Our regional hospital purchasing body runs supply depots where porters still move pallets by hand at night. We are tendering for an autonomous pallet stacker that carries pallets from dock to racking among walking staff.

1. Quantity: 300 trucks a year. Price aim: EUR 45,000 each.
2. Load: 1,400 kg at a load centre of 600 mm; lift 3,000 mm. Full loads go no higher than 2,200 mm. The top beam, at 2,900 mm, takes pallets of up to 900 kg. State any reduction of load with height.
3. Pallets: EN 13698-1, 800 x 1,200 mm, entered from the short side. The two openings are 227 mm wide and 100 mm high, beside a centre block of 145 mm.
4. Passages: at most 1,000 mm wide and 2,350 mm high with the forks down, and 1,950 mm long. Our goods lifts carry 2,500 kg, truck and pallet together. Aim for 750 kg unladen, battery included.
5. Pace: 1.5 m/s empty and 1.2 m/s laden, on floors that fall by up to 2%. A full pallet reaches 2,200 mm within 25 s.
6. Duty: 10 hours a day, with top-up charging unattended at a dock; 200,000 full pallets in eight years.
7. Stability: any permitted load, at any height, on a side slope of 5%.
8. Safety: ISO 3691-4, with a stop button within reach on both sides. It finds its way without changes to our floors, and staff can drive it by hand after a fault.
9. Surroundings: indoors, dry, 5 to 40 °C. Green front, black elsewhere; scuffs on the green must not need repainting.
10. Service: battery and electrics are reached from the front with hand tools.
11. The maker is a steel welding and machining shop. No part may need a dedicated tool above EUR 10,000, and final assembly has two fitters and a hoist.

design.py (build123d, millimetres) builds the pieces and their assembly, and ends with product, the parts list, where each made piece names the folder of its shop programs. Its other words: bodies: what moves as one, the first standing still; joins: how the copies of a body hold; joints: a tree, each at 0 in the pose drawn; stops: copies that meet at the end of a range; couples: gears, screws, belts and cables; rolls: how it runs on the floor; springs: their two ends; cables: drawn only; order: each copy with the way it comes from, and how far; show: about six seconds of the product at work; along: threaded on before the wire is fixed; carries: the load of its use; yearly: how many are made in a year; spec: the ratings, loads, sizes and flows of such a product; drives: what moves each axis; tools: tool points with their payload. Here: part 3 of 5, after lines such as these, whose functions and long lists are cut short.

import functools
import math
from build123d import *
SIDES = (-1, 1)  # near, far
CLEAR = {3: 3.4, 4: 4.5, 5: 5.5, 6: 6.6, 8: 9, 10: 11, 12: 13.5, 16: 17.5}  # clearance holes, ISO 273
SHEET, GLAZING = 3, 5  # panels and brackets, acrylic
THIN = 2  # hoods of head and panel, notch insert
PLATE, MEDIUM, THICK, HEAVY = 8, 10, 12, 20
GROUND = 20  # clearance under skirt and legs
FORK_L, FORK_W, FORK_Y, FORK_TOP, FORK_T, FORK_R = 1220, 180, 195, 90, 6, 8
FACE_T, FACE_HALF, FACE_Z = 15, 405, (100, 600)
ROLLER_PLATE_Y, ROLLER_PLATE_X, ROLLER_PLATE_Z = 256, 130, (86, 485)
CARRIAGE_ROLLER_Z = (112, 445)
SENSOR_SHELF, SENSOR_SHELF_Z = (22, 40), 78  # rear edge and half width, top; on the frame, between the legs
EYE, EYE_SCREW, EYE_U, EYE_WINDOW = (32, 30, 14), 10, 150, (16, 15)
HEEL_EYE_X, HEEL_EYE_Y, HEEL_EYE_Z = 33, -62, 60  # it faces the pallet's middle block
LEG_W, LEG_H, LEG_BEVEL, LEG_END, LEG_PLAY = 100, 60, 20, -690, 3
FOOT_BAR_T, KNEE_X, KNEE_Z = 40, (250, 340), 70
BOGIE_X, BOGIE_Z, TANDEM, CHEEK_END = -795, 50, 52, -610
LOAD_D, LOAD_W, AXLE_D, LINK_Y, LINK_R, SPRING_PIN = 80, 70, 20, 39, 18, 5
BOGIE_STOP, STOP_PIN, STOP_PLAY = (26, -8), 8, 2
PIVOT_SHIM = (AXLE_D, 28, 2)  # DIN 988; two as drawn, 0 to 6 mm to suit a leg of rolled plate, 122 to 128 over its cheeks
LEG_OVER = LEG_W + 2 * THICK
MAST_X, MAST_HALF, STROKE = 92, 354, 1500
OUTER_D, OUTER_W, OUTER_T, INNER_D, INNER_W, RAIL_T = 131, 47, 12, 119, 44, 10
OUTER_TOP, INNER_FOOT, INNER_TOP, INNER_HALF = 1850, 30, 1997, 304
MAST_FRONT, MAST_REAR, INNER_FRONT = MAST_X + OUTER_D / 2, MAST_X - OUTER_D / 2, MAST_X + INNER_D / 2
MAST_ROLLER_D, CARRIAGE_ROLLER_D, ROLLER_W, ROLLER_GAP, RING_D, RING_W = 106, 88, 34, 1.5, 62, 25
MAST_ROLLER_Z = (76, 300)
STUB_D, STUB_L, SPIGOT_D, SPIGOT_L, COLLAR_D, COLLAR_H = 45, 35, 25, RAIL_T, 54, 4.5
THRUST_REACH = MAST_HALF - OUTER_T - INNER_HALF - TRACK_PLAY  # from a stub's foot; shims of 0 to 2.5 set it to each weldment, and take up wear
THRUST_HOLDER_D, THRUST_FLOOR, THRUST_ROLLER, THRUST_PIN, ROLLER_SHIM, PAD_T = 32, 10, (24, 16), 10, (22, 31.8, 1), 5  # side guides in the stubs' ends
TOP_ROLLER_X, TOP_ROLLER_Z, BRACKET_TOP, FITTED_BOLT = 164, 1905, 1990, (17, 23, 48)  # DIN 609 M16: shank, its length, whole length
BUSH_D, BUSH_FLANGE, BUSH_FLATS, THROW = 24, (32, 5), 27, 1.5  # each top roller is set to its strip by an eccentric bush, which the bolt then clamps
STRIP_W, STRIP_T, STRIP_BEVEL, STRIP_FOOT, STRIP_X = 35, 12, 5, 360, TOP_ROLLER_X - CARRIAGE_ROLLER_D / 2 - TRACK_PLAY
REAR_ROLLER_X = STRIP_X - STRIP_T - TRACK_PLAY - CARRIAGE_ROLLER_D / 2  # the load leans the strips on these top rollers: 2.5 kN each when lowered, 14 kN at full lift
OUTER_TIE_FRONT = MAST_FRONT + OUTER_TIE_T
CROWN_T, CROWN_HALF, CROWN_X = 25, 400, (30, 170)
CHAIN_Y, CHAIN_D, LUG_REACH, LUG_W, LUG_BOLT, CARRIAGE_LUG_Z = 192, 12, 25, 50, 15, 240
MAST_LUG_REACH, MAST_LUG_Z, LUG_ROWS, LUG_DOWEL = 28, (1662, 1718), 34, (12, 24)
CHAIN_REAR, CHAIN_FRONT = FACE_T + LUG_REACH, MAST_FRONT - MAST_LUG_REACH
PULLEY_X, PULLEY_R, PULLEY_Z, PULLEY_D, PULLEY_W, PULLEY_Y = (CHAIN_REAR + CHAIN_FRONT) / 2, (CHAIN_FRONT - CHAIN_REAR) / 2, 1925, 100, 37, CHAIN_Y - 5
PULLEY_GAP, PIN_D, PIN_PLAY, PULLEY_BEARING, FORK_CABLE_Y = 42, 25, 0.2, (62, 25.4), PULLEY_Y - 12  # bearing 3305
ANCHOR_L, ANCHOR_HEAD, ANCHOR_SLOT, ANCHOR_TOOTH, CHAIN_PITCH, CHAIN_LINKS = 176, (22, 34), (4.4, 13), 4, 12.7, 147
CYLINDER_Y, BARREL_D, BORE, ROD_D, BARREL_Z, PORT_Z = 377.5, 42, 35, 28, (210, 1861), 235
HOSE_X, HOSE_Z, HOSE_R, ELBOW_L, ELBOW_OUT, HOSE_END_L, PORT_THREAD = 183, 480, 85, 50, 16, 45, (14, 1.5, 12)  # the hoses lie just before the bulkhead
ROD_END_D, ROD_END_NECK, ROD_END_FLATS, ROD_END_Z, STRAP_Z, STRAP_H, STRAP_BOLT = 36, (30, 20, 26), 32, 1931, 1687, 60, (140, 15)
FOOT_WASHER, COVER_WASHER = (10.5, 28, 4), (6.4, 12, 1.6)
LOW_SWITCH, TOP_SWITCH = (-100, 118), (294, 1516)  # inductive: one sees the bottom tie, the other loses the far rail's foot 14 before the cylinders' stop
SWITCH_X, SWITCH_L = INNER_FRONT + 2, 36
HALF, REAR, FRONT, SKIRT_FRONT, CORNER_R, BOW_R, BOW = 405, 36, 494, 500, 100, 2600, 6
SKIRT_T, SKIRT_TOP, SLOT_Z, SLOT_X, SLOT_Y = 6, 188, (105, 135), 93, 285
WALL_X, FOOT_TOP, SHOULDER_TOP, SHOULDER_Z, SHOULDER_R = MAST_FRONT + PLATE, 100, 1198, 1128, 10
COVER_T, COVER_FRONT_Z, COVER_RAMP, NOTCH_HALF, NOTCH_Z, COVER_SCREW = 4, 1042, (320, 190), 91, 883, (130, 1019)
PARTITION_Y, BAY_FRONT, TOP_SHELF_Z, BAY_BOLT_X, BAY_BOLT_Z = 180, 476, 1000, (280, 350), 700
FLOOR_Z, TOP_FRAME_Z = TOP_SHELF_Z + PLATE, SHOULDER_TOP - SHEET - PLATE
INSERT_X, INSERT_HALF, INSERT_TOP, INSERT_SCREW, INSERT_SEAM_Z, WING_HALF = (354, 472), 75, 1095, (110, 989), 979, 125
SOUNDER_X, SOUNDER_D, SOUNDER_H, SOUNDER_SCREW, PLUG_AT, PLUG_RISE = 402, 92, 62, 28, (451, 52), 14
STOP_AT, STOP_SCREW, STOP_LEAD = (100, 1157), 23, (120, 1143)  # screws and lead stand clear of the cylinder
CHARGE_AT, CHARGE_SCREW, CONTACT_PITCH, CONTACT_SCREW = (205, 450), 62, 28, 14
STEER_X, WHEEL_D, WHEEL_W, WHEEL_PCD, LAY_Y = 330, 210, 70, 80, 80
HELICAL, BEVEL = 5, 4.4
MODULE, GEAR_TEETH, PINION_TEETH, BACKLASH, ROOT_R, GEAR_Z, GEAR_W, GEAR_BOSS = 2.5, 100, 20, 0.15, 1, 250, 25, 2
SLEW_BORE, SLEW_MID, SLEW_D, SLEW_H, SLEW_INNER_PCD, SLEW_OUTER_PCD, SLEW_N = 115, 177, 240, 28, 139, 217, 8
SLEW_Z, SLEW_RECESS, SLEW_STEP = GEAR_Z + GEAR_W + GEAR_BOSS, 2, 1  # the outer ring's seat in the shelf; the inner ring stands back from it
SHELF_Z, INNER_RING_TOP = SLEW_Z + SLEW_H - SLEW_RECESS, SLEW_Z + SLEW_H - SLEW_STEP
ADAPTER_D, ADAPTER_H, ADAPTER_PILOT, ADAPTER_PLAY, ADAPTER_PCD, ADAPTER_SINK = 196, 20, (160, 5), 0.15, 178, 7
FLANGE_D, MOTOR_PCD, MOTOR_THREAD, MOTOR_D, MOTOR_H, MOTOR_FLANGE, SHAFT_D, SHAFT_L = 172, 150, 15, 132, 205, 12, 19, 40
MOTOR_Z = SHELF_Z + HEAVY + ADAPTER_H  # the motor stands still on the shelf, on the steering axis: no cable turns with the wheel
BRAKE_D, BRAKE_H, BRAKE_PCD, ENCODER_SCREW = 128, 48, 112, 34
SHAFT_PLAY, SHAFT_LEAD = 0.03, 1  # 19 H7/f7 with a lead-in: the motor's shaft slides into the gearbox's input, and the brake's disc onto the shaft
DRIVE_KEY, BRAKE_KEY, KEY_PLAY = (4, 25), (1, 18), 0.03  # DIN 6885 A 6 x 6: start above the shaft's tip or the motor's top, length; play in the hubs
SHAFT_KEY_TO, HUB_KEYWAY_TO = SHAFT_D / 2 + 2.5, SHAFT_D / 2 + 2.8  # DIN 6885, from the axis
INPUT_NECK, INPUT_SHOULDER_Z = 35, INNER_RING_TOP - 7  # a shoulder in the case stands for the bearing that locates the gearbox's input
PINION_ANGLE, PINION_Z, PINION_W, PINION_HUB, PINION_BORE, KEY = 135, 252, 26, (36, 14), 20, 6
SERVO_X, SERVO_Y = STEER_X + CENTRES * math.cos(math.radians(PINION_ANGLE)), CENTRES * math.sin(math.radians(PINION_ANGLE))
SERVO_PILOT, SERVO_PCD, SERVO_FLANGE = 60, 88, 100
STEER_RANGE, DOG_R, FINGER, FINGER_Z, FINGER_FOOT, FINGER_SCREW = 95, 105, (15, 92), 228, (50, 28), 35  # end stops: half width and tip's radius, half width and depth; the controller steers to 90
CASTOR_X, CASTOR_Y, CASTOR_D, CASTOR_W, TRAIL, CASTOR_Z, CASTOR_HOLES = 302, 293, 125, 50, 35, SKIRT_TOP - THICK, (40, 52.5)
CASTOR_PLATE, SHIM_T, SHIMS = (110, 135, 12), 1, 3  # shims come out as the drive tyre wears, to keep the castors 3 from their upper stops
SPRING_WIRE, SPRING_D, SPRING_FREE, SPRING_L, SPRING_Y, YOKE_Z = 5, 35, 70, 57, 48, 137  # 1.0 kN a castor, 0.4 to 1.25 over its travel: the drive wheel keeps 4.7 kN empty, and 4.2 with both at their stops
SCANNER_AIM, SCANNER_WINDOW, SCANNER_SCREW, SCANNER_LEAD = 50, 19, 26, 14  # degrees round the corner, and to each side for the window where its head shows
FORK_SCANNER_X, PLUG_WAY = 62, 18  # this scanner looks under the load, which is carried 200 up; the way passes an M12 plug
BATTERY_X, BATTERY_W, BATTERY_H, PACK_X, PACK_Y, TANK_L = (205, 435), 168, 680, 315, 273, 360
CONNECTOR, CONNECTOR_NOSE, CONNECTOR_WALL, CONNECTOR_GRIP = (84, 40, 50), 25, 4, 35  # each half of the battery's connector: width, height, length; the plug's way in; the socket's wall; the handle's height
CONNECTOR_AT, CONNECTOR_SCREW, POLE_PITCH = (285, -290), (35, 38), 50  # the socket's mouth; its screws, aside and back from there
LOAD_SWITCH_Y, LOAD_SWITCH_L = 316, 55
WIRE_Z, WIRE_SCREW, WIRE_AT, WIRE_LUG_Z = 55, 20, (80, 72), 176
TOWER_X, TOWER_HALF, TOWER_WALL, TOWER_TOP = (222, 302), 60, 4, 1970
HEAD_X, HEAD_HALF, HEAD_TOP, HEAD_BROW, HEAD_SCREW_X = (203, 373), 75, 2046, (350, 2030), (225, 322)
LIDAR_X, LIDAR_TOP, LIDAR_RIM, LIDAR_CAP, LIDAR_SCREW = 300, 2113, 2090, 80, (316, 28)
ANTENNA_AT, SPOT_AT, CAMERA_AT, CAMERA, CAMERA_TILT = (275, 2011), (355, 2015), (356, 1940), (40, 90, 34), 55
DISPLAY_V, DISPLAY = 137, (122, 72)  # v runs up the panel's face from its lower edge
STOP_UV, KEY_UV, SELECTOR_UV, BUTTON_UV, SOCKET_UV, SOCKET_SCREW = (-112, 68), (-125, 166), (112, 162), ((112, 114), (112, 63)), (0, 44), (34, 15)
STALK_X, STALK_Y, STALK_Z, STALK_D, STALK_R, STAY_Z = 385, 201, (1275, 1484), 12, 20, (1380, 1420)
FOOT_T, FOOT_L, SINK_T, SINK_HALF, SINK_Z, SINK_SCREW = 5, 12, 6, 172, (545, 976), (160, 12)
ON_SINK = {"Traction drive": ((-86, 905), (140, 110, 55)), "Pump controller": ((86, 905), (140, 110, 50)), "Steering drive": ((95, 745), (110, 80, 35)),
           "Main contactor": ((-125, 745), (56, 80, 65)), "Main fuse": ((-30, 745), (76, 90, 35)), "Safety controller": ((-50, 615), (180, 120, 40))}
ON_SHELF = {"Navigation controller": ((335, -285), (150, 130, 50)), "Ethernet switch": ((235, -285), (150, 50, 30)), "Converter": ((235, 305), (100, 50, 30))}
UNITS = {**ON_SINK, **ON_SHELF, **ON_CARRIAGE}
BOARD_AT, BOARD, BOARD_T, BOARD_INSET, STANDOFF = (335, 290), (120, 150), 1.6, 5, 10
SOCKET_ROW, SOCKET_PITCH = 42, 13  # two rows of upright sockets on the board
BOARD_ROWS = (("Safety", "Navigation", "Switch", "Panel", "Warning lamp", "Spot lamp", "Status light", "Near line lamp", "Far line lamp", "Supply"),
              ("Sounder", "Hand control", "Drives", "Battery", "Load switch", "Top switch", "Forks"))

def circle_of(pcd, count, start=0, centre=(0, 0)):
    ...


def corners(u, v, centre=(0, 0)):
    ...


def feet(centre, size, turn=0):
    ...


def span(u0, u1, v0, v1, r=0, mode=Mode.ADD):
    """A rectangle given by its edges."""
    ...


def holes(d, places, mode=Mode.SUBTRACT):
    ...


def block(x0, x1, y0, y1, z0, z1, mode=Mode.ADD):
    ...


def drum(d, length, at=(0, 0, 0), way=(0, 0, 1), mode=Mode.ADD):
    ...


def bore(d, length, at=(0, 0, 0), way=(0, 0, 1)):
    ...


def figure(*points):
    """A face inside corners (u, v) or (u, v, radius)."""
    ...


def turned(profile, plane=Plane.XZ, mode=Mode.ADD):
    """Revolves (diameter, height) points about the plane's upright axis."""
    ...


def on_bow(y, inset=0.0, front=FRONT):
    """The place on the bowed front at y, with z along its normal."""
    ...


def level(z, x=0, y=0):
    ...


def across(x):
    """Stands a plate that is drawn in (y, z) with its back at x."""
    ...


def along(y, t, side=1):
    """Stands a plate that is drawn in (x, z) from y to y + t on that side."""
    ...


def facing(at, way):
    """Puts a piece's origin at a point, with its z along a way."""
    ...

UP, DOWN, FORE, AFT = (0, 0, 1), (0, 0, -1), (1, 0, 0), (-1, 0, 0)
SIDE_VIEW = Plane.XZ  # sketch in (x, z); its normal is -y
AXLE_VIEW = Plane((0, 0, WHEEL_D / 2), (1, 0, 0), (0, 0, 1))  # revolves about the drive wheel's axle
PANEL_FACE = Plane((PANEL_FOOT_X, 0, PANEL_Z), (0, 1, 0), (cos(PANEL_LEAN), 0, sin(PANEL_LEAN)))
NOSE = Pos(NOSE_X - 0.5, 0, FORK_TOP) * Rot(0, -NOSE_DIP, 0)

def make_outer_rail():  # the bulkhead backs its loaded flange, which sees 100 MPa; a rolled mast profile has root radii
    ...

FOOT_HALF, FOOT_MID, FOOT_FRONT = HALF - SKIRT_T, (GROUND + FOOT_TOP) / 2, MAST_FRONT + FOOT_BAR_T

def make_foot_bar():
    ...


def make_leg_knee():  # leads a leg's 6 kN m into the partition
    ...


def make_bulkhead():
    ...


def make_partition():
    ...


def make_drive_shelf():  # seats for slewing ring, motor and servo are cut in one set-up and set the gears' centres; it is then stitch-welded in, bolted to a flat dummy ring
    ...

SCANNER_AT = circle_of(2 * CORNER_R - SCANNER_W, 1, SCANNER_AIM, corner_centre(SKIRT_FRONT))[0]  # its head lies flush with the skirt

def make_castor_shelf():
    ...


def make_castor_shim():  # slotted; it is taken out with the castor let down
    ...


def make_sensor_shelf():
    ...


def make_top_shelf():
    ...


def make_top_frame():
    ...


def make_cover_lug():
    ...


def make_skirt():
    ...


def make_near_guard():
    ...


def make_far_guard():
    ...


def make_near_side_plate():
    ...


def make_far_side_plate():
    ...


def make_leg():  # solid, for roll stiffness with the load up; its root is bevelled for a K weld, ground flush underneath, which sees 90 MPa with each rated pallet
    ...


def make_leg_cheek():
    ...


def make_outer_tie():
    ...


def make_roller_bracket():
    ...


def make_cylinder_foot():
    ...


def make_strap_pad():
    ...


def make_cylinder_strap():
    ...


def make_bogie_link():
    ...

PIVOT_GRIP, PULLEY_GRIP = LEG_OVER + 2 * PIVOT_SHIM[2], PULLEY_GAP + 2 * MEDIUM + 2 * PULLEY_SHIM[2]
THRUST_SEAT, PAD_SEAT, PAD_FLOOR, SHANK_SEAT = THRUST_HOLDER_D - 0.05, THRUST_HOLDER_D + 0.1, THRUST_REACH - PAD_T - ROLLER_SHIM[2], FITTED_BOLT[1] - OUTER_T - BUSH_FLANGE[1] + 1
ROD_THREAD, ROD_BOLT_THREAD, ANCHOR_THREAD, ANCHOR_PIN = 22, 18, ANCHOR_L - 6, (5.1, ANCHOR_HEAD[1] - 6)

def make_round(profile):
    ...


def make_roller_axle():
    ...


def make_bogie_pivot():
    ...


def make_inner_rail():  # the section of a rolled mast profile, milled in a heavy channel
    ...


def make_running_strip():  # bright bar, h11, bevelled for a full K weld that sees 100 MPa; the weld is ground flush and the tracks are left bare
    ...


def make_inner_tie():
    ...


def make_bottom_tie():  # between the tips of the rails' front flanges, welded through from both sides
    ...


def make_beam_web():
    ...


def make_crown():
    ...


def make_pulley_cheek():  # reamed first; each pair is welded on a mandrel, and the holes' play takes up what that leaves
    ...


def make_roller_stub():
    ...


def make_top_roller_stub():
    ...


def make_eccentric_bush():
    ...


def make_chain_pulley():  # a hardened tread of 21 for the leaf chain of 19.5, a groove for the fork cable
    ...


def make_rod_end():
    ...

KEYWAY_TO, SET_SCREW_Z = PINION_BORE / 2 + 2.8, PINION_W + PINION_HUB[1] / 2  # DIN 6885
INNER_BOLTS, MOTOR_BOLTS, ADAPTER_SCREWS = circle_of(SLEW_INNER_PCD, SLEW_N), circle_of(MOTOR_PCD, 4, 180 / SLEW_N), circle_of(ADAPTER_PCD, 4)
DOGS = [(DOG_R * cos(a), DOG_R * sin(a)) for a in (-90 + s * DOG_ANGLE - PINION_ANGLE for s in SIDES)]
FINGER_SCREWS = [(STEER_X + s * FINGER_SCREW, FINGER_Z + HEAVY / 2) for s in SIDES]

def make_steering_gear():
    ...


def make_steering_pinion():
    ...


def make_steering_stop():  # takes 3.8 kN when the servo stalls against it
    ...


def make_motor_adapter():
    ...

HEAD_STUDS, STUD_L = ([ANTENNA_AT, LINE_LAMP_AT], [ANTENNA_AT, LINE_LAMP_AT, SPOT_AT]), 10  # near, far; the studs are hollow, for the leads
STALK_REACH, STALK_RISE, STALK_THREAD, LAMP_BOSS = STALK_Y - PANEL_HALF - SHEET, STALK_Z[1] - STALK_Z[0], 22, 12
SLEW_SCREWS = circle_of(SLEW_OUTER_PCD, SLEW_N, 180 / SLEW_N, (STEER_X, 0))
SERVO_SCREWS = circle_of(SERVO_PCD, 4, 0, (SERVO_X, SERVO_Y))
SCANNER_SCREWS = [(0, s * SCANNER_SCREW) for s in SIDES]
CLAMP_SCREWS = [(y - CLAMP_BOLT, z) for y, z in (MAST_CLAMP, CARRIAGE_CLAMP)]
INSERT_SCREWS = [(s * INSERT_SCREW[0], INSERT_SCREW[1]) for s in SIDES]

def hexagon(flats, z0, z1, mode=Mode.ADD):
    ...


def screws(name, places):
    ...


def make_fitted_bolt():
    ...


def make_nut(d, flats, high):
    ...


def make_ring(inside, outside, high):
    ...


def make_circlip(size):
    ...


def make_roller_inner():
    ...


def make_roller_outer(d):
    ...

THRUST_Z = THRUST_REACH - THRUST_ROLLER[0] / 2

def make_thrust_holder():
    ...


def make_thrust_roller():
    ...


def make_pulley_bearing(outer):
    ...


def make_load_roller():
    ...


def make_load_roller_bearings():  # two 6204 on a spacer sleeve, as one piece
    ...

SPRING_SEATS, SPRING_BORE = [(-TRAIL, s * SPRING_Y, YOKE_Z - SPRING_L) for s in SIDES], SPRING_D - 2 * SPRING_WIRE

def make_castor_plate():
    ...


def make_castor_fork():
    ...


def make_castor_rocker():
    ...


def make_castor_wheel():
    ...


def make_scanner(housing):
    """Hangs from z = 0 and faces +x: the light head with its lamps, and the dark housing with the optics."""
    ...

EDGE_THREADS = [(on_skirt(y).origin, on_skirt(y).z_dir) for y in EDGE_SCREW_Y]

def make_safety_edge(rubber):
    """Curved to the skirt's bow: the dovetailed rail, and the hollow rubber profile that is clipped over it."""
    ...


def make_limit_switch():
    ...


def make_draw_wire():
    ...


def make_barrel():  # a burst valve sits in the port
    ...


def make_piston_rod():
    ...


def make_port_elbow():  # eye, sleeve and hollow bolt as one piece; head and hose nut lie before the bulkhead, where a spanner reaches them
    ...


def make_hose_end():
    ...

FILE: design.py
CROWN_WHEEL_D, HELICAL_Z, CASE_Z, LAY_R = 132, (219, 231), 214, LAY_Y * HELICAL / (HELICAL + 1)
WHEEL_BOLTS = circle_of(WHEEL_PCD, 5, 90)
BEARING_Y = (43, 86)


def make_gearbox_case():  # teeth, seals and oil are left out
    axle = WHEEL_D / 2
    with BuildPart() as case:
        turned([(0, 40), (156, 40), (156, 92), (90, 108), (0, 108)], AXLE_VIEW)
        block(-50, 50, 40, 104, axle, CASE_Z + 1)
        with BuildSketch(Plane.XY.offset(CASE_Z)):
            Circle(86)
            with Locations((0, LAY_Y)):
                Circle(LAY_R + 5)
        extrude(amount=GEAR_Z - CASE_Z)
        drum(SLEW_BORE, INNER_RING_TOP - GEAR_Z, (0, 0, GEAR_Z))
        turned([(0, 40), (62, 40), (62, 60), (140, 60), (140, 85), (62, 85), (62, 103.25), (0, 103.25)], AXLE_VIEW, Mode.SUBTRACT)
        bore(34, 30, (0, LAY_Y, 150))
        bore(20.1, 45, (0, LAY_Y, 175))
        bore(2 * LAY_R + 2, HELICAL_Z[1] - HELICAL_Z[0] + 0.1, (0, LAY_Y, HELICAL_Z[0] - 0.05))
        bore(40.1, INPUT_SHOULDER_Z - HELICAL_Z[0] + 0.1, (0, 0, HELICAL_Z[0] - 0.05))
        bore(INPUT_NECK + 0.1, INNER_RING_TOP - INPUT_SHOULDER_Z, (0, 0, INPUT_SHOULDER_Z))
        for x, y in INNER_BOLTS:
            bore(8, 17, (x, y, GEAR_Z), DOWN)
    return case.part

def make_gearbox_output():
    with BuildPart() as shaft:
        turned([(0, -2), (50, -2), (50, 8), (108, 8), (108, 24), (36, 24), (36, BEARING_Y[0]), (29.95, BEARING_Y[0]), (29.95, 60.5), (CROWN_WHEEL_D, 60.5), (CROWN_WHEEL_D, 64), (CROWN_WHEEL_D - 40, 69),
                (36, 69), (36, BEARING_Y[1] - 0.05), (29.95, BEARING_Y[1] - 0.05), (29.95, 102), (0, 102)], AXLE_VIEW)
        for x, z in WHEEL_BOLTS:
            bore(10, 16, (x, 8, WHEEL_D / 2 + z), (0, 1, 0))
    return shaft.part


def make_taper_bearing():  # 30206
    return make_ring(30, 62, 17)


def make_gearbox_layshaft():
    return make_round([(0, 153), (20, 153), (30, 171), (20, 174), (20, HELICAL_Z[0]), (2 * LAY_R, HELICAL_Z[0]), (2 * LAY_R, HELICAL_Z[1]), (0, HELICAL_Z[1])])


def make_gearbox_input():
    (z0, z1), top, floor = HELICAL_Z, MOTOR_Z - 10, MOTOR_Z - SHAFT_L - 2
    with BuildPart() as shaft:
        turned([(0, z0), (2 * (LAY_Y - LAY_R) - 1, z0), (2 * (LAY_Y - LAY_R) - 1, z1 + 4), (40, z1 + 4), (40, INPUT_SHOULDER_Z), (INPUT_NECK, INPUT_SHOULDER_Z), (INPUT_NECK, top),
                (SHAFT_D + 2 * SHAFT_LEAD, top), (SHAFT_D, top - SHAFT_LEAD), (SHAFT_D, floor), (0, floor)])
        block(0, HUB_KEYWAY_TO, -KEY / 2, KEY / 2, floor, top, Mode.SUBTRACT)
    return shaft.part


def make_drive_wheel(tyre):
    w = WHEEL_W / 2
    with BuildPart() as wheel:
        if tyre:
            turned([(170, -w), (WHEEL_D - 10, -w), (WHEEL_D, 5 - w), (WHEEL_D, w - 5), (WHEEL_D - 10, w), (170, w)], AXLE_VIEW)
        else:
            turned([(50.1, -2), (156, -2), (158, -w), (170, -w), (170, w), (158, w), (156, 8), (50.1, 8)], AXLE_VIEW)
            for x, z in WHEEL_BOLTS:
                bore(CLEAR[10], 10, (x, -2, WHEEL_D / 2 + z), (0, 1, 0))
    return wheel.part


def make_slewing_ring(outer):
    mid, h, play, top = SLEW_MID, SLEW_H / 2, 0.1 * outer, SLEW_H if outer else SLEW_H - SLEW_STEP
    race = [(mid + play, 0), (mid + play, h - 6), (mid + 12 + play, h), (mid + play, h + 6), (mid + play, top)]
    with BuildPart() as ring:
        turned([*race, (SLEW_D - 1, top), (SLEW_D - 0.05, top - 0.5), (SLEW_D - 0.05, 0)] if outer else [*race, (SLEW_BORE + 0.02, top), (SLEW_BORE + 0.02, 0)])
        for x, y in SLEW_SCREWS if outer else INNER_BOLTS:
            bore(8 if outer else CLEAR[8], SLEW_H, (x - STEER_X * outer, y, 0))
    return ring.part


MOTOR_TOP, BRAKE_BOLTS, TERMINAL_Y = MOTOR_Z + MOTOR_H, circle_of(BRAKE_PCD, 3, 90), -82
BRAKE_TOP, TERMINAL_TOP, ENCODER_H = MOTOR_TOP + BRAKE_H, MOTOR_TOP - 15, 32


def make_motor_stator():
    z0, z1 = MOTOR_Z, MOTOR_TOP
    ribs = [p for z in range(z0 + 40, z1 - 30, 16) for p in ((MOTOR_D - 10, z), (MOTOR_D - 10, z + 8), (MOTOR_D, z + 8), (MOTOR_D, z + 16))]
    with BuildPart() as motor:
        turned([(SHAFT_D + 0.1, z0 - 4), (SLEW_BORE, z0 - 4), (SLEW_BORE, z0), (FLANGE_D, z0), (FLANGE_D, z0 + MOTOR_FLANGE), (MOTOR_D, z0 + MOTOR_FLANGE), (MOTOR_D, z0 + 40), *ribs, (MOTOR_D, z1),
                (SHAFT_D + 0.1, z1), (SHAFT_D + 0.1, z1 - 24.95), (77, z1 - 24.95), (77, z0 + 24.95), (SHAFT_D + 0.1, z0 + 24.95)])
        block(-20, 20, TERMINAL_Y - 16, -55, z1 - 75, TERMINAL_TOP)
        for x, y in MOTOR_BOLTS:
            bore(CLEAR[8], MOTOR_FLANGE, (x, y, z0))
        for x, y in BRAKE_BOLTS:
            bore(6, 15, (x, y, z1), DOWN)
    return motor.part


def make_motor_rotor():  # shaft end 19 x 40, IEC 60072; it comes with both keys tight in their seats
    z0, z1, tip, end, d = MOTOR_Z + 25, MOTOR_TOP - 25, MOTOR_Z - SHAFT_L, MOTOR_TOP + 30, SHAFT_D - SHAFT_PLAY
    with BuildPart() as rotor:
        turned([(0, tip), (d - 2 * SHAFT_LEAD, tip), (d, tip + SHAFT_LEAD), (d, z0), (76, z0), (76, z1), (d, z1),
                (d, end - SHAFT_LEAD), (d - 2 * SHAFT_LEAD, end), (8, end), (8, BRAKE_TOP + 20), (0, BRAKE_TOP + 20)])
        with BuildSketch(Plane.YZ):
            for z, (start, length) in ((tip, DRIVE_KEY), (MOTOR_TOP, BRAKE_KEY)):
                with Locations((0, z + start + length / 2)):
                    SlotOverall(length, KEY - KEY_PLAY, rotation=90)
        extrude(amount=SHAFT_KEY_TO)
    return rotor.part


def make_brake_body():
    with BuildPart() as brake:
        turned([(100, 0), (BRAKE_D, 0), (BRAKE_D, BRAKE_H), (40, BRAKE_H), (40, 9.2), (100, 9.2)])
        for x, y in BRAKE_BOLTS:
            bore(6.4, BRAKE_H, (x, y, 0))
        for s in SIDES:
            bore(3, 8, (s * ENCODER_SCREW, 0, BRAKE_H), DOWN)
    return brake.part


def make_brake_disc():  # it floats between the motor's end shield and the armature; hub and lining are one piece
    with BuildPart() as disc:
        turned([(SHAFT_D, 0.1 + SHAFT_LEAD), (SHAFT_D + 2 * SHAFT_LEAD, 0.1), (96, 0.1), (96, 9.1), (34, 9.1), (34, 20), (SHAFT_D, 20)])
        block(0, HUB_KEYWAY_TO, -KEY / 2, KEY / 2, 0, BRAKE_H, Mode.SUBTRACT)
    return disc.part


def make_encoder():
    with BuildPart() as encoder:
        turned([(8.1, 0), (78, 0), (78, 2), (56, 2), (56, ENCODER_H), (0, ENCODER_H), (0, 22), (8.1, 22)])
        for s in SIDES:
            bore(CLEAR[3], 2, (s * ENCODER_SCREW, 0, 0))
    return encoder.part


SERVO_Z, SERVO_H = SHELF_Z + HEAVY, 235


def make_servo_case():
    nose, z = PINION_Z + PINION_W + PINION_HUB[1] + 1, SERVO_Z
    with BuildPart() as case:
        turned([(25.1, nose), (40, nose), (40, z - 10), (SERVO_PILOT - 2, z - 10), (SERVO_PILOT - 0.03, z - 9), (SERVO_PILOT - 0.03, z), (SERVO_FLANGE, z), (SERVO_FLANGE, z + 8), (76, z + 8), (76, z + 95),
                (0, z + 95), (0, z + 20.05), (44.1, z + 20.05), (44.1, z + 9.95), (25.1, z + 9.95)])
        with BuildSketch(Plane.XY.offset(z + 95)):
            RectangleRounded(60, 60, 8)
        extrude(amount=SERVO_H - 95)
        for x, y in SERVO_SCREWS:
            bore(CLEAR[6], 8, (x - SERVO_X, y - SERVO_Y, z))
    return case.part


def make_servo_shaft():
    hub, z = PINION_Z + PINION_W + PINION_HUB[1], SERVO_Z
    with BuildPart() as shaft:
        turned([(0, PINION_Z), (PINION_BORE - 2, PINION_Z), (PINION_BORE - 0.04, PINION_Z + 1), (PINION_BORE - 0.04, hub), (25, hub), (25, z + 10), (44, z + 10), (44, z + 20), (0, z + 20)])
        block(0, KEYWAY_TO - 0.3, 0.02 - KEY / 2, KEY / 2 - 0.02, PINION_Z + 3, PINION_Z + 35)  # its key, DIN 6885
    return shaft.part


BAY_Y, BATTERY_TOP = PARTITION_Y + PLATE, SKIRT_TOP + BATTERY_H
BATTERY_PORTS = [(x, -BAY_Y - 75, BATTERY_TOP + 8) for x in (360, 400)]  # charge, CAN
CONNECTOR_MOUTH = Plane((*CONNECTOR_AT, BATTERY_TOP + CONNECTOR[1] / 2), (1, 0, 0), (0, -1, 0))  # its z runs into the socket
CONNECTOR_SCREWS = [(CONNECTOR_AT[0] + s * CONNECTOR_SCREW[0], CONNECTOR_AT[1] - CONNECTOR_SCREW[1]) for s in SIDES]
CONNECTOR_INSIDE = [size - 2 * CONNECTOR_WALL for size in CONNECTOR[:2]]
BATTERY_POLES = [CONNECTOR_MOUTH.from_local_coords((s * POLE_PITCH / 2, 0, -CONNECTOR[2])) for s in SIDES]  # plus, minus


def make_battery():
    with BuildPart() as battery:
        with BuildSketch(Plane.XY.offset(SKIRT_TOP + 10)):
            span(*BATTERY_X, -BAY_Y - BATTERY_W, -BAY_Y, r=6)
        extrude(amount=BATTERY_H - 10)
        for y in (-BAY_Y - 28, -BAY_Y - 138):
            block(BATTERY_X[0] + 8, BATTERY_X[1] - 70, y, y + 14, SKIRT_TOP, SKIRT_TOP + 10)
        for x, y, _ in BATTERY_PORTS:
            drum(22, 8, (x, y, BATTERY_TOP))
        for at in CONNECTOR_SCREWS:
            bore(6, 12, (*at, BATTERY_TOP), DOWN)
        for x in BAY_BOLT_X:
            bore(10, 20, (x, -BAY_Y, BAY_BOLT_Z), (0, -1, 0))
        with BuildSketch(SIDE_VIEW.offset(BAY_Y + BATTERY_W / 4)):  # two grips: it is drawn out forward on its skids, onto a trolley
            for z in (SKIRT_TOP + 150, BATTERY_TOP - 150):
                span(BATTERY_X[1] - 10, BATTERY_X[1] + 36, z - 60, z + 60, r=12)
                span(BATTERY_X[1], BATTERY_X[1] + 26, z - 50, z + 50, r=4, mode=Mode.SUBTRACT)
        extrude(amount=THICK)
    return battery.part


def make_battery_socket():  # it sits on the battery's two terminals and covers them
    with BuildPart() as housing:
        with BuildSketch():
            Rectangle(*CONNECTOR[:2])
        extrude(amount=CONNECTOR[2])
        with BuildSketch():
            RectangleRounded(*CONNECTOR_INSIDE, 4)
        extrude(amount=CONNECTOR_NOSE, mode=Mode.SUBTRACT)
        for s in SIDES:
            bore(CLEAR[6], CONNECTOR[1], (s * CONNECTOR_SCREW[0], CONNECTOR[1] / 2, CONNECTOR_SCREW[1]), (0, -1, 0))
    return housing.part


def make_battery_plug():  # EN 1175: its sprung contacts hold it; pulled by hand, it parts both poles from the truck
    half, top = (size / 2 for size in CONNECTOR_INSIDE)
    with BuildPart() as plug:
        with BuildSketch(Plane.XY.offset(-CONNECTOR[2])):
            RectangleRounded(*CONNECTOR_INSIDE, 4)
        extrude(amount=CONNECTOR[2] + CONNECTOR_NOSE)
        chamfer(plug.edges().group_by(Axis.Z)[-1], 1.5)
        with BuildSketch(Plane.XY.offset(-CONNECTOR[2])):
            add(figure((-half, 0), (half, 0), (half, top + CONNECTOR_GRIP, 10), (-half, top + CONNECTOR_GRIP, 10)))
            span(6 - half, half - 6, top, top + CONNECTOR_GRIP - 8, r=4, mode=Mode.SUBTRACT)
        extrude(amount=THICK)
    return plug.part


PACK_Z, PACK_AXIS, PUMP_SCREWS = (BAY_BOLT_Z - 35, BAY_BOLT_Z + 35), Plane((PACK_X, PACK_Y, 0), (1, 0, 0), (0, -1, 0)), corners(47, 55, (PACK_X, PACK_Y))
OIL_PORTS = [(HOSE_X + ELBOW_L, PACK_Y + s * 35, BAY_BOLT_Z) for s in SIDES]  # M14 x 1.5, ISO 9974
GAUGE_PORT = PACK_X + 55, LOAD_SWITCH_Y, BAY_BOLT_Z
PUMP_TERMINALS, VALVE_PLUG = [(PACK_X + s * 20, PACK_Y - 73, PACK_Z[1] + 110) for s in SIDES], (PACK_X + 90, PACK_Y, BAY_BOLT_Z + 30)


def make_pack(part):
    z0, z1 = PACK_Z
    with BuildPart() as pack:
        if part == "manifold":  # gear pump, suction pipe, breather, check valve and relief valve are inside
            block(PACK_X - 55, PACK_X + 55, BAY_Y, PACK_Y + 65, z0, z1)
            for x in BAY_BOLT_X:
                bore(10, 20, (x, BAY_Y, BAY_BOLT_Z), (0, 1, 0))
            for at in OIL_PORTS:
                drum(22, PACK_X - 55 - at[0], at, FORE)
                bore(PORT_THREAD[0], PORT_THREAD[2] + 2, at, FORE)
            drum(100, 18, (PACK_X, PACK_Y, z0), DOWN)
            bore(20, 25, (PACK_X + 55, PACK_Y, BAY_BOLT_Z), AFT)
            bore(PORT_THREAD[0], PORT_THREAD[2] + 2, GAUGE_PORT, AFT)
            for x, y in PUMP_SCREWS:
                bore(6, 14, (x, y, z1), DOWN)
        elif part == "tank":
            turned([(0, z0 - TANK_L), (140, z0 - TANK_L), (160, z0 - TANK_L + 10), (160, z0 - 40), (108, z0 - 20), (108, z0), (100, z0), (100, z0 - 22), (152, z0 - 42), (152, z0 - TANK_L + 12),
                    (138, z0 - TANK_L + 4), (0, z0 - TANK_L + 4)], PACK_AXIS)
        elif part == "motor":
            turned([(0, z1), (110, z1), (110, z1 + 15), (126, z1 + 15), (126, z1 + 185), (110, z1 + 200), (0, z1 + 200)], PACK_AXIS)
            with BuildSketch(Plane.XY.offset(z1)):
                span(PACK_X - 55, PACK_X + 55, PACK_Y - 65, PACK_Y + 65, r=8)
                holes(CLEAR[6], PUMP_SCREWS)
            extrude(amount=MEDIUM)
            for at in PUMP_TERMINALS:
                drum(16, 20, at, (0, 1, 0))
        else:
            drum(38, 55, (PACK_X + 55, PACK_Y, BAY_BOLT_Z), FORE)
            drum(20, 22, (PACK_X + 55, PACK_Y, BAY_BOLT_Z), AFT)
            drum(16, 20, VALVE_PLUG, DOWN)
    return pack.part


def make_load_switch():
    d, _, deep = PORT_THREAD
    with BuildPart() as switch:
        turned([(0, -deep), (d, -deep), (d, 0), (22, 0), (22, LOAD_SWITCH_L - 12), (12, LOAD_SWITCH_L - 12), (12, LOAD_SWITCH_L), (0, LOAD_SWITCH_L)])
        hexagon(24, 0, 10)
    return switch.part


SAFETY_PORTS = ("Edge", "Fork scanner", "Contactor", "Low switch", "Near scanner", "Near stop", "Height", "Board", "Traction", "Speed", "Pump", "Panel stop", "Hand control", "Steering", "Far stop",
                "Angle", "Far scanner", "Mode")
PORTS = {"Traction drive": 8, "Pump controller": 8, "Steering drive": 5, "Main contactor": 4, "Main fuse": 7, "Safety controller": len(SAFETY_PORTS), "Navigation controller": 5, "Ethernet switch": 7, "Converter": 3,
         "Fork junction box": 5}
PORT_H = 8


def port_places(name):
    """Terminals and keyed sockets on a unit's face, in two or three rows."""
    (l, w, _), count, rows = UNITS[name][1], PORTS[name], 3 if name == "Safety controller" else 2
    columns = math.ceil(count / rows)
    return [((k // rows - (columns - 1) / 2) * l / columns, (k % rows - (rows - 1) / 2) * w / rows) for k in range(count)]


def make_unit(name):
    size = l, w, h = UNITS[name][1]
    with BuildPart() as unit:
        with BuildSketch():
            RectangleRounded(l + 2 * FOOT_L, 20, 4)
            holes(CLEAR[5], feet((0, 0), size))
        extrude(amount=FOOT_T)
        with BuildSketch():
            RectangleRounded(l, w, 5)
        extrude(amount=h)
        for u, v in port_places(name):
            drum(16, PORT_H, (u, v, h))
    return unit.part


def unit_place(name):
    if name in ON_SHELF:
        return level(FLOOR_Z, *UNITS[name][0]) * Rot(0, 0, 90)
    return across(WALL_X + SINK_T if name in ON_SINK else FACE_T) * Pos(*UNITS[name][0])


def port(name, k):
    return (unit_place(name) * Pos(*port_places(name)[k], UNITS[name][1][2] + PORT_H)).position


def safety_port(name):
    return port("Safety controller", SAFETY_PORTS.index(name))


def socket_place(name):
    """A socket of the control board, from the board's middle."""
    side, row = next((s, row) for s, row in zip(SIDES, BOARD_ROWS) if name in row)
    return side * SOCKET_ROW, (row.index(name) - (len(BOARD_ROWS[0]) - 1) / 2) * SOCKET_PITCH


def make_standoff():
    with BuildPart() as standoff:
        hexagon(5.5, 0, STANDOFF)
        drum(3, 6, way=DOWN)
        bore(3, 7, (0, 0, STANDOFF), DOWN)
    return standoff.part


def make_charge_block():
    with BuildPart() as contacts:
        block(-28, 28, -CHARGE_SCREW + 8, CHARGE_SCREW - 8, 0, 14)
        block(-12, 12, -CHARGE_SCREW - 8, CHARGE_SCREW + 8, 0, 6)
        for s in SIDES:
            bore(CLEAR[5], 6, (0, s * CHARGE_SCREW, 0))
        for x, y in corners(CONTACT_SCREW, CONTACT_PITCH):
            bore(4, 12, (x, y, 14), DOWN)
    return contacts.part


def make_charge_contact():
    with BuildPart() as contact:
        block(-24, 24, -18, 18, 0, 3)
        with Locations(*[(s * CONTACT_SCREW, 0, 3) for s in SIDES]):
            CounterSinkHole(CLEAR[4] / 2, 4.5, 3, 90)
    return contact.part


def make_lidar(part):
    z0 = TOWER_TOP + PLATE
    with BuildPart() as lidar:
        if part == "base":
            block(-40, 40, -40, 40, z0, HEAD_BROW[1])
            drum(LIDAR_CAP - 2, HEAD_TOP + 4 - HEAD_BROW[1], (0, 0, HEAD_BROW[1]))
            for s in SIDES:
                bore(5, 12, (LIDAR_SCREW[0] - LIDAR_X, s * LIDAR_SCREW[1], z0))
        elif part == "window":
            turned([(0, HEAD_TOP + 4), (68, HEAD_TOP + 4), (50, HEAD_TOP + 20), (50, HEAD_TOP + 30), (62, LIDAR_RIM), (0, LIDAR_RIM)])
        else:
            turned([(0, LIDAR_RIM), (LIDAR_CAP, LIDAR_RIM), (LIDAR_CAP, LIDAR_RIM + 5), (LIDAR_CAP - 28, LIDAR_TOP - 6), (20, LIDAR_TOP), (0, LIDAR_TOP)])
    return lidar.part


def make_camera():
    l, w, h = CAMERA
    with BuildPart() as camera:
        extrude(SIDE_VIEW * figure(*[(a * l / 2, b * h / 2, 6) for a, b in ((-1, -1), (1, -1), (1, 1), (-1, 1))]), w / 2, both=True)
        for y in (-28, 0, 28):
            bore(14, 1.5, (l / 2, y, 0), AFT)
        for s in SIDES:
            bore(5, 10, (0, s * w / 2, 0), (0, -s, 0))
    return camera.part


def make_rear_camera():
    with BuildPart() as camera:
        block(-28, 0, -20, 20, -15, 15)
        drum(18, 4, (-28, 0, 0), AFT)
        bore(6, 11, way=AFT)
    return camera.part


def make_antenna():
    return make_round([(0, -STUD_L), (6, -STUD_L), (6, 0), (22, 0), (22, 8), (14, 14), (0, 14)])


def make_spot_lamp():
    aim = Pos(22, 42, 30) * Rot(0, 25, 0)
    with BuildPart() as lamp:
        turned([(0, -38), (24, -36), (52, -10), (66, 22), (60, 22), (58, 19), (0, 19)], Plane(aim.position, (0, -1, 0), (aim * Pos(0, 0, 1)).position - aim.position))
        drum(16, 12, way=(0, 1, 0))
        drum(12, 36, (0, 8, 0), (aim.position - Vector(14, 8, -4)).normalized())
        drum(6, STUD_L, way=(0, -1, 0))
    return lamp.part


def make_line_lamp():
    with BuildPart() as lamp:
        drum(24, 34, (-20, 0, 14), FORE)
        bore(17, 2, (14, 0, 14), AFT)
        drum(12, 6)
        drum(6, STUD_L, way=DOWN)
    return lamp.part


def make_warning_lamp(lens):
    with BuildPart() as lamp:
        with Locations(Pos(0, 0, 32) * Rot(0, 12, 0)):
            with Locations((23 if lens else -11, 0, 0)):
                Box(8 if lens else 60, 70, 78)
            if lens:
                with Locations(*[Pos(27, y, z) * Rot(0, 90, 0) for y, z in ((0, 16), (-15, -14), (15, -14))]):
                    Cylinder(8, 4, mode=Mode.SUBTRACT)
        if not lens:
            drum(20, LAMP_BOSS + 4, (0, 0, -LAMP_BOSS))
            bore(STALK_D, LAMP_BOSS + 4, (0, 0, -LAMP_BOSS))
    return lamp.part


def make_display():
    w, h = DISPLAY
    with BuildPart() as display:
        block(-w / 2, w / 2, -h / 2, h / 2, 0, 2.5)
        block(3.2 - w / 2, w / 2 - 3.2, 3.2 - h / 2, h / 2 - 3.2, -28, 0)
        for s in SIDES:
            block(s * (w / 2 - 3.3), s * (w / 2 - 2.4), -8, 8, -THIN - 6, -THIN - 0.05)  # spring clips
    return display.part


def make_switch(*top):
    """A panel switch for a 22 mm hole: contacts and threaded neck below z = 0, collar and knob above."""
    return make_round([(0, -45), (20, -45), (20, -14), (22, -14), (22, 0), *top, (0, top[-1][1])])


def make_turn_switch(blade):
    with BuildPart() as switch:
        add(make_switch((29.5, 0), (29.5, 9), (24, 11)))
        block(-blade[0] / 2, blade[0] / 2, -12, 12, 11, 11 + blade[1])
    return switch.part


def make_mushroom():
    return make_round([(0, 0), (20, 0), (20, 8), (42, 10), (44, 18), (34, 24), (0, 26)])


def make_stop_box():
    with BuildPart() as box:
        turned([(0, 0), (60, 0), (60, 14), (54, 18), (0, 18)])
        for s in SIDES:
            bore(4, 10, (s * STOP_SCREW, 0, 0))
    return box.part


def make_hand_socket():
    with BuildPart() as socket:
        turned([(0, -THIN - 24), (20, -THIN - 24), (20, -THIN), (21.8, -THIN), (21.8, 16), (16, 16), (16, 6), (0, 6)])
        with BuildSketch(Plane.XY.offset(-THIN)):
            RectangleRounded(2 * SOCKET_SCREW[0] + 14, 2 * SOCKET_SCREW[1] + 14, 5)
            holes(4, corners(*SOCKET_SCREW))
        extrude(amount=-6)
    return socket.part


def make_sounder():
    with BuildPart() as sounder:
        extrude(figure(*[(*p, 4) for p in circle_of(SOUNDER_D + 6, 8, 22.5)]), SOUNDER_H)
        bore(60, 2, (0, 0, SOUNDER_H), DOWN)
        for s in SIDES:
            bore(4, 9, (0, s * SOUNDER_SCREW, 0))
    return sounder.part


def make_angle_plug():
    with BuildPart() as plug:
        turned([(0, -10), (16, -10), (16, 0), (21, 0), (21, PLUG_RISE + 7), (15, PLUG_RISE + 10), (0, PLUG_RISE + 10)])
        drum(17, 26, (0, 0, PLUG_RISE), (0, 1, 0))
    return plug.part


# ---- Where the pieces stand

STEER, SERVO, HERE = Pos(STEER_X, 0, 0), Pos(SERVO_X, SERVO_Y, 0), Location()
PINION_PLACE = SERVO * Rot(0, 0, 180 + PINION_ANGLE + 180 / PINION_TEETH)
MAST_STUBS = [facing((MAST_X, s * INNER_HALF, z), (0, s, 0)) for s in SIDES for z in MAST_ROLLER_Z]
CARRIAGE_STUBS = [facing((MAST_X, s * ROLLER_PLATE_Y, z), (0, s, 0)) for s in SIDES for z in CARRIAGE_ROLLER_Z]
TOP_STUBS = [facing((x, s * (MAST_HALF - OUTER_T), TOP_ROLLER_Z), (0, -s, 0)) for x in (TOP_ROLLER_X, REAR_ROLLER_X) for s in SIDES]
BUSHES = [Location(Plane((x, s * MAST_HALF, TOP_ROLLER_Z - THROW), UP, (0, -s, 0))) for x in (TOP_ROLLER_X, REAR_ROLLER_X) for s in SIDES]  # in the middle of their range
THRUSTS = [p * facing((0, 0, THRUST_Z), FORE) for p in MAST_STUBS + CARRIAGE_STUBS]
PULLEYS = [facing((PULLEY_X, s * (PULLEY_Y - PULLEY_GAP / 2), PULLEY_Z), (0, s, 0)) for s in SIDES]  # from the inner cheek outward
AXLES = [facing((BOGIE_X + k * TANDEM, s * FORK_Y, LOAD_D / 2), (0, 1, 0)) for s in SIDES for k in SIDES]
PIVOTS = [facing((BOGIE_X, s * (FORK_Y - LEG_W / 2 - THICK), BOGIE_Z), (0, s, 0)) for s in SIDES]
CASTORS = [Pos(CASTOR_X, s * CASTOR_Y, 0) for s in SIDES]
CYLINDERS = [Pos(MAST_X, s * CYLINDER_Y, 0) for s in SIDES]
ELBOWS = [*[facing((HOSE_X - ELBOW_L, s * CYLINDER_Y, PORT_Z), FORE) for s in SIDES], *[facing(at, AFT) for at in OIL_PORTS]]
HOSE_ENDS = [p * facing((0, ELBOW_OUT, ELBOW_L), (0, 1, 0)) for p in ELBOWS]
GEAR_PLACE = STEER * level(GEAR_Z) * Rot(0, 0, PINION_ANGLE)
NOSES = [Pos(0, s * FORK_Y, 0) * NOSE for s in SIDES]
SCANNERS = [*[Pos(SCANNER_AT[0], s * SCANNER_AT[1], CASTOR_Z) * Rot(0, 0, s * SCANNER_AIM) for s in SIDES], Pos(FORK_SCANNER_X, 0, SENSOR_SHELF_Z) * Rot(0, 180, 0)]
EYES = [*[p * Pos(-EYE_U, 0, -FORK_T) * Rot(180, 0, 0) for p in NOSES], Pos(HEEL_EYE_X, HEEL_EYE_Y, HEEL_EYE_Z)]
LUGS = [(x, s * CHAIN_Y, *z) for x, z in ((CHAIN_FRONT, MAST_LUG_Z), (CHAIN_REAR, (CARRIAGE_LUG_Z, CARRIAGE_LUG_Z + HEAVY))) for s in SIDES]  # x, y, underside, top
CHAIN_RUN = 2 * (PULLEY_Z - ANCHOR_PIN[1]) - MAST_LUG_Z[1] - CARRIAGE_LUG_Z - HEAVY + math.pi * PULLEY_R  # from pin to pin, if the anchors' heads lay on their lugs
ANCHOR_RISE = (CHAIN_RUN - CHAIN_LINKS * CHAIN_PITCH) / 2  # with a new chain each anchor can still be drawn down by 30: together 3% of wear
ANCHORS = [(x, y, top + ANCHOR_RISE) for x, y, _, top in LUGS]
STOPS = [facing((STOP_AT[0], s * HALF, STOP_AT[1]), (0, s, 0)) for s in SIDES]
LAMP, LIDAR = Pos(STALK_X, STALK_Y, STALK_Z[1]), Pos(LIDAR_X, 0, 0)
SWITCH_UV = [STOP_UV, KEY_UV, SELECTOR_UV, *BUTTON_UV]
CONTACT_PLATES = [facing((CHARGE_AT[0], HALF + 14, CHARGE_AT[1] + s * CONTACT_PITCH), (0, 1, 0)) for s in SIDES]
BOARD_Z = FLOOR_Z + STANDOFF
CLAMPS = [facing((x, *at), FORE) for x, at in zip((OUTER_TIE_FRONT, FACE_T), CLAMP_SCREWS)]


def on_panel(uv, z=0):
    return Location(PANEL_FACE) * Pos(*uv, z)


def copies(piece, places):
    return [place * piece for place in places]


def raised(places, z):
    return [place * Pos(0, 0, z) for place in places]


def on_cover(y, inset, z=0):
    return Location(on_bow(y, inset)) * Pos(0, z, 0)


if __name__ == "__main__":
    assembly = Compound(children=[
        facing((MAST_FRONT + FOOT_BAR_T / 2, -FOOT_HALF, FOOT_MID), (0, 1, 0)) * make_foot_bar(),  # Foot bar
        across(MAST_FRONT) * make_bulkhead(),  # Bulkhead
        *copies(make_outer_rail(), [Pos(MAST_X, s * MAST_HALF, GROUND) * Rot(0, 0, 90 + s * 90) for s in SIDES]),  # Outer rail
        across(MAST_FRONT) * make_outer_tie(),  # Outer tie
        *copies(make_roller_bracket(), [along(MAST_HALF - OUTER_T, OUTER_T, s) for s in SIDES]),  # Roller bracket
        *copies(make_cylinder_foot(), [level(BARREL_Z[0] - HEAVY, 0, s * CYLINDER_Y) for s in SIDES]),  # Cylinder foot
        *copies(make_strap_pad(), [along(MAST_HALF, THICK, s) for s in SIDES]),  # Strap pad

        *copies(make_leg(), [facing((LEG_END, s * FORK_Y, GROUND + LEG_H / 2), FORE) for s in SIDES]),  # Leg
        *copies(make_leg_cheek(), [along(y, THICK, s) for s in SIDES for y in (FORK_Y - LEG_W / 2 - THICK, FORK_Y + LEG_W / 2)]),  # Leg cheek
        level(SENSOR_SHELF_Z) * Rot(180, 0, 0) * make_sensor_shelf(),  # Sensor shelf
        *copies(make_partition(), [along(PARTITION_Y, PLATE, s) for s in SIDES]),  # Partition
        *copies(make_leg_knee(), [along(PARTITION_Y - HEAVY, HEAVY, s) for s in SIDES]),  # Leg knee
        level(SHELF_Z) * make_drive_shelf(),  # Drive shelf
        *copies(make_castor_shelf(), [level(SKIRT_TOP) * Rot(180, 0, 0), level(CASTOR_Z)]),  # Castor shelf
        level(TOP_SHELF_Z) * make_top_shelf(),  # Top shelf
        level(TOP_FRAME_Z) * make_top_frame(),  # Top frame
        *copies(make_cover_lug(), [on_cover(s * COVER_SCREW[0], COVER_T + 0.05 + MEDIUM) for s in SIDES]),  # Cover lug
        *copies(make_cover_lug(), [across(INSERT_X[1] - THIN - MEDIUM) * Pos(y, z - COVER_SCREW[1]) for y, z in INSERT_SCREWS]),  # Cover lug
        HERE * make_skirt(),  # Skirt
        HERE * make_near_guard(),  # Near guard
        HERE * make_far_guard(),  # Far guard
        HERE * make_safety_edge(False),  # Safety edge rail
        HERE * make_safety_edge(True),  # Safety edge
        *screws("Edge screw", [facing(at - way * SKIRT_T, tuple(-way)) for at, way in EDGE_THREADS]),  # Edge screw
        HERE * make_near_side_plate(),  # Near side plate
        HERE * make_far_side_plate(),  # Far side plate
        *copies(make_bogie_link(), [Pos(BOGIE_X, s * FORK_Y, BOGIE_Z) * along(LINK_Y, MEDIUM, k) for s in SIDES for k in SIDES]),  # Bogie link
        *copies(make_roller_axle(), raised(AXLES, -LINK_Y - MEDIUM)),  # Roller axle
        *copies(make_load_roller(), AXLES),  # Load roller
        *copies(make_load_roller_bearings(), AXLES),  # Load roller bearings
        *copies(make_ring(3, SPRING_PIN, 30), [Pos(0, k * (LINK_Y + MEDIUM / 2), -15) * Pos(p.position) for p in AXLES for k in SIDES]),  # Spring pin
        *copies(make_ring(5, STOP_PIN, 22), [Pos(BOGIE_STOP[0], 0, BOGIE_STOP[1]) * p for p in raised(PIVOTS, LEG_OVER - 22)]),  # Bogie stop pin
        *copies(make_bogie_pivot(), PIVOTS),  # Bogie pivot
        *copies(make_ring(*PIVOT_SHIM), [p * level(LEG_OVER + k * PIVOT_SHIM[2]) for p in PIVOTS for k in range(2)]),  # Pivot shim
        *copies(make_circlip(AXLE_D), raised(PIVOTS, PIVOT_GRIP + 0.25)),  # Pivot circlip
        *copies(make_castor_shim(), [p * level(CASTOR_Z - (k + 1) * SHIM_T) for p in CASTORS for k in range(SHIMS)]),  # Castor shim
        *copies(make_castor_plate(), CASTORS),  # Castor plate
        *copies(make_castor_fork(), CASTORS),  # Castor fork
        *copies(make_castor_rocker(), CASTORS),  # Castor rocker
        *copies(make_ring(SPRING_BORE, SPRING_D, SPRING_L), [p * Pos(seat) for p in CASTORS for seat in SPRING_SEATS]),  # Castor spring
        *copies(make_castor_wheel(), CASTORS),  # Castor wheel
        *screws("Castor bolt", [p * level(SKIRT_TOP, x, y) for p in CASTORS for x, y in corners(*CASTOR_HOLES)]),  # Castor bolt
        *copies(make_scanner(False), SCANNERS),  # Scanner head
        *copies(make_scanner(True), SCANNERS),  # Scanner housing
        *screws("Scanner screw", [p * Pos(x, y, THICK) for p in SCANNERS for x, y in SCANNER_SCREWS]),  # Scanner screw
        Pos(0, WIRE_AT[1], 0) * make_draw_wire(),  # Draw-wire encoder
        *screws("Draw-wire screw", [facing((FOOT_FRONT, WIRE_AT[1] + s * WIRE_SCREW, WIRE_Z), FORE) for s in SIDES]),  # Draw-wire screw
        *copies(make_limit_switch(), [facing((SWITCH_X, *at), FORE) for at in (LOW_SWITCH, TOP_SWITCH)]),  # Limit switch
        *copies(make_nut(12, 18, 6), [facing((WALL_X, *at), FORE) for at in (LOW_SWITCH, TOP_SWITCH)]),  # Limit switch nut
        STEER * level(SLEW_Z) * make_slewing_ring(True),  # Slewing ring outer
        STEER * level(SLEW_Z) * make_slewing_ring(False),  # Slewing ring inner
        *screws("Slewing ring screw", [level(SERVO_Z, *p) for p in SLEW_SCREWS]),  # Slewing ring screw
        STEER * make_gearbox_case(),  # Gearbox case
        STEER * make_gearbox_output(),  # Gearbox output
        STEER * Pos(0, LAY_Y, 0) * make_gearbox_layshaft(),  # Gearbox layshaft
        STEER * make_gearbox_input(),  # Gearbox input
        *copies(make_taper_bearing(), [facing((STEER_X, y, WHEEL_D / 2), (0, 1, 0)) for y in BEARING_Y]),  # Gearbox taper bearing
        STEER * make_drive_wheel(False),  # Drive wheel rim
        STEER * make_drive_wheel(True),  # Drive wheel tyre
        *screws("Wheel bolt", [facing((STEER_X + x, -2, WHEEL_D / 2 + z), (0, -1, 0)) for x, z in WHEEL_BOLTS]),  # Wheel bolt
        GEAR_PLACE * make_steering_gear(),  # Steering gear
        *screws("Steering dog", [GEAR_PLACE * facing((x, y, 0), DOWN) for x, y in DOGS]),  # Steering dog
        STEER * level(FINGER_Z) * make_steering_stop(),  # Steering stop
        *screws("Finger screw", [facing((x, -BAY_Y, z), (0, -1, 0)) for x, z in FINGER_SCREWS]),  # Finger screw
        *screws("Gearbox screw", [STEER * level(INNER_RING_TOP, *p) for p in INNER_BOLTS]),  # Gearbox screw
        STEER * level(SERVO_Z) * make_motor_adapter(),  # Motor adapter
        *screws("Adapter screw", [STEER * level(MOTOR_Z - ADAPTER_SINK, *p) for p in ADAPTER_SCREWS]),  # Adapter screw
        STEER * make_motor_stator(),  # Drive motor stator
        STEER * make_motor_rotor(),  # Drive motor rotor
        *screws("Motor screw", [STEER * level(MOTOR_Z + MOTOR_FLANGE, *p) for p in MOTOR_BOLTS]),  # Motor screw
        STEER * level(MOTOR_TOP) * make_brake_disc(),  # Brake disc
        STEER * level(MOTOR_TOP) * make_brake_body(),  # Brake body
        *screws("Brake screw", [STEER * level(BRAKE_TOP, *p) for p in BRAKE_BOLTS]),  # Brake screw
        STEER * level(BRAKE_TOP) * make_encoder(),  # Motor encoder
        *screws("Encoder screw", [STEER * level(BRAKE_TOP + 2, s * ENCODER_SCREW) for s in SIDES]),  # Encoder screw
        SERVO * make_servo_case(),  # Steering servo case
        PINION_PLACE * make_servo_shaft(),  # Steering servo shaft
        PINION_PLACE * level(PINION_Z) * make_steering_pinion(),  # Steering pinion
        PINION_PLACE * facing((-PINION_BORE / 2 - 8 + 0.02, 0, PINION_Z + SET_SCREW_Z), AFT) * make_round([(0, -8), (4, -8), (6, -7), (6, 0), (3, 0), (3, -3), (0, -3)]),  # Pinion set screw
        *screws("Servo screw", [level(SERVO_Z + 8, *p) for p in SERVO_SCREWS]),  # Servo screw
        *copies(make_barrel(), CYLINDERS),  # Cylinder barrel
        *copies(make_ring(*FOOT_WASHER), raised(CYLINDERS, BARREL_Z[0] - HEAVY - FOOT_WASHER[2])),  # Foot washer
        *screws("Foot bolt", [p * facing((0, 0, BARREL_Z[0] - HEAVY - FOOT_WASHER[2]), DOWN) for p in CYLINDERS]),  # Foot bolt
        *copies(make_port_elbow(), ELBOWS),  # Port elbow
        *copies(make_hose_end(), HOSE_ENDS),  # Hose end
        *copies(make_piston_rod(), CYLINDERS),  # Piston rod
        *copies(make_rod_end(), raised(CYLINDERS, ROD_END_Z)),  # Rod end
        *screws("Rod bolt", raised(CYLINDERS, INNER_TOP + CROWN_T)),  # Rod bolt
        *copies(make_cylinder_strap(), [p * level(STRAP_Z) * Rot(90 - s * 90, 0, 0) for p, s in zip(CYLINDERS, SIDES)]),  # Cylinder strap
        *screws("Strap bolt", [facing((STRAP_BOLT[0], s * (MAST_HALF + THICK + SHEET), STRAP_Z + k * STRAP_BOLT[1]), (0, s, 0)) for s in SIDES for k in SIDES]),  # Strap bolt
        *copies(make_inner_rail(), [Pos(MAST_X, s * INNER_HALF, INNER_FOOT) * Rot(0, 0, 90 + s * 90) for s in SIDES]),  # Inner rail
        *copies(make_running_strip(), [Pos(STRIP_X - STRIP_T / 2, s * (INNER_HALF + STRIP_W / 2), STRIP_FOOT) * Rot(0, 0, s * 90) for s in SIDES]),  # Running strip
        across(INNER_FRONT) * make_inner_tie(),  # Inner tie
        across(INNER_FRONT - THICK) * make_bottom_tie(),  # Bottom tie
        across(INNER_FRONT) * make_beam_web(),  # Beam web
        level(INNER_TOP) * make_crown(),  # Crown plate
        *copies(make_pulley_cheek(), [along(y, MEDIUM, s) for s in SIDES for y in (PULLEY_Y - PULLEY_GAP / 2 - MEDIUM, PULLEY_Y + PULLEY_GAP / 2)]),  # Pulley cheek
        *copies(make_roller_stub(), MAST_STUBS + CARRIAGE_STUBS),  # Roller stub
        *copies(make_top_roller_stub(), TOP_STUBS),  # Top roller stub
        *copies(make_roller_inner(), raised(MAST_STUBS, COLLAR_H)),  # Mast roller inner ring
        *copies(make_roller_outer(MAST_ROLLER_D), raised(MAST_STUBS, ROLLER_GAP)),  # Mast roller
        *copies(make_roller_inner(), raised(CARRIAGE_STUBS + TOP_STUBS, COLLAR_H)),  # Guide roller inner ring
        *copies(make_roller_outer(CARRIAGE_ROLLER_D), raised(CARRIAGE_STUBS + TOP_STUBS, ROLLER_GAP)),  # Guide roller
        *copies(make_circlip(STUB_D), raised(MAST_STUBS + CARRIAGE_STUBS + TOP_STUBS, COLLAR_H + RING_W + 0.05)),  # Roller circlip
        *copies(make_ring(*ROLLER_SHIM), raised(MAST_STUBS + CARRIAGE_STUBS, THRUST_FLOOR) + raised(TOP_STUBS[2:], PAD_FLOOR)),  # Roller shim
        *copies(make_thrust_holder(), MAST_STUBS + CARRIAGE_STUBS),  # Thrust roller holder
        *copies(make_thrust_roller(), THRUSTS),  # Thrust roller
        *copies(make_ring(12, THRUST_HOLDER_D, PAD_T), raised(TOP_STUBS[2:], THRUST_REACH - PAD_T)),  # Wear pad
        *copies(make_eccentric_bush(), BUSHES),  # Eccentric bush
        *copies(make_fitted_bolt(), [p * facing((0, 0, -OUTER_T - BUSH_FLANGE[1]), DOWN) * Rot(0, 0, 30) for p in TOP_STUBS]),  # Top roller bolt
        *copies(make_chain_pulley(), raised(PULLEYS, (PULLEY_GAP - PULLEY_W) / 2)),  # Chain pulley
        *copies(make_pulley_bearing(True), raised(PULLEYS, (PULLEY_GAP - PULLEY_BEARING[1]) / 2)),  # Pulley bearing outer ring
        *copies(make_pulley_bearing(False), raised(PULLEYS, (PULLEY_GAP - PULLEY_BEARING[1]) / 2)),  # Pulley bearing inner ring
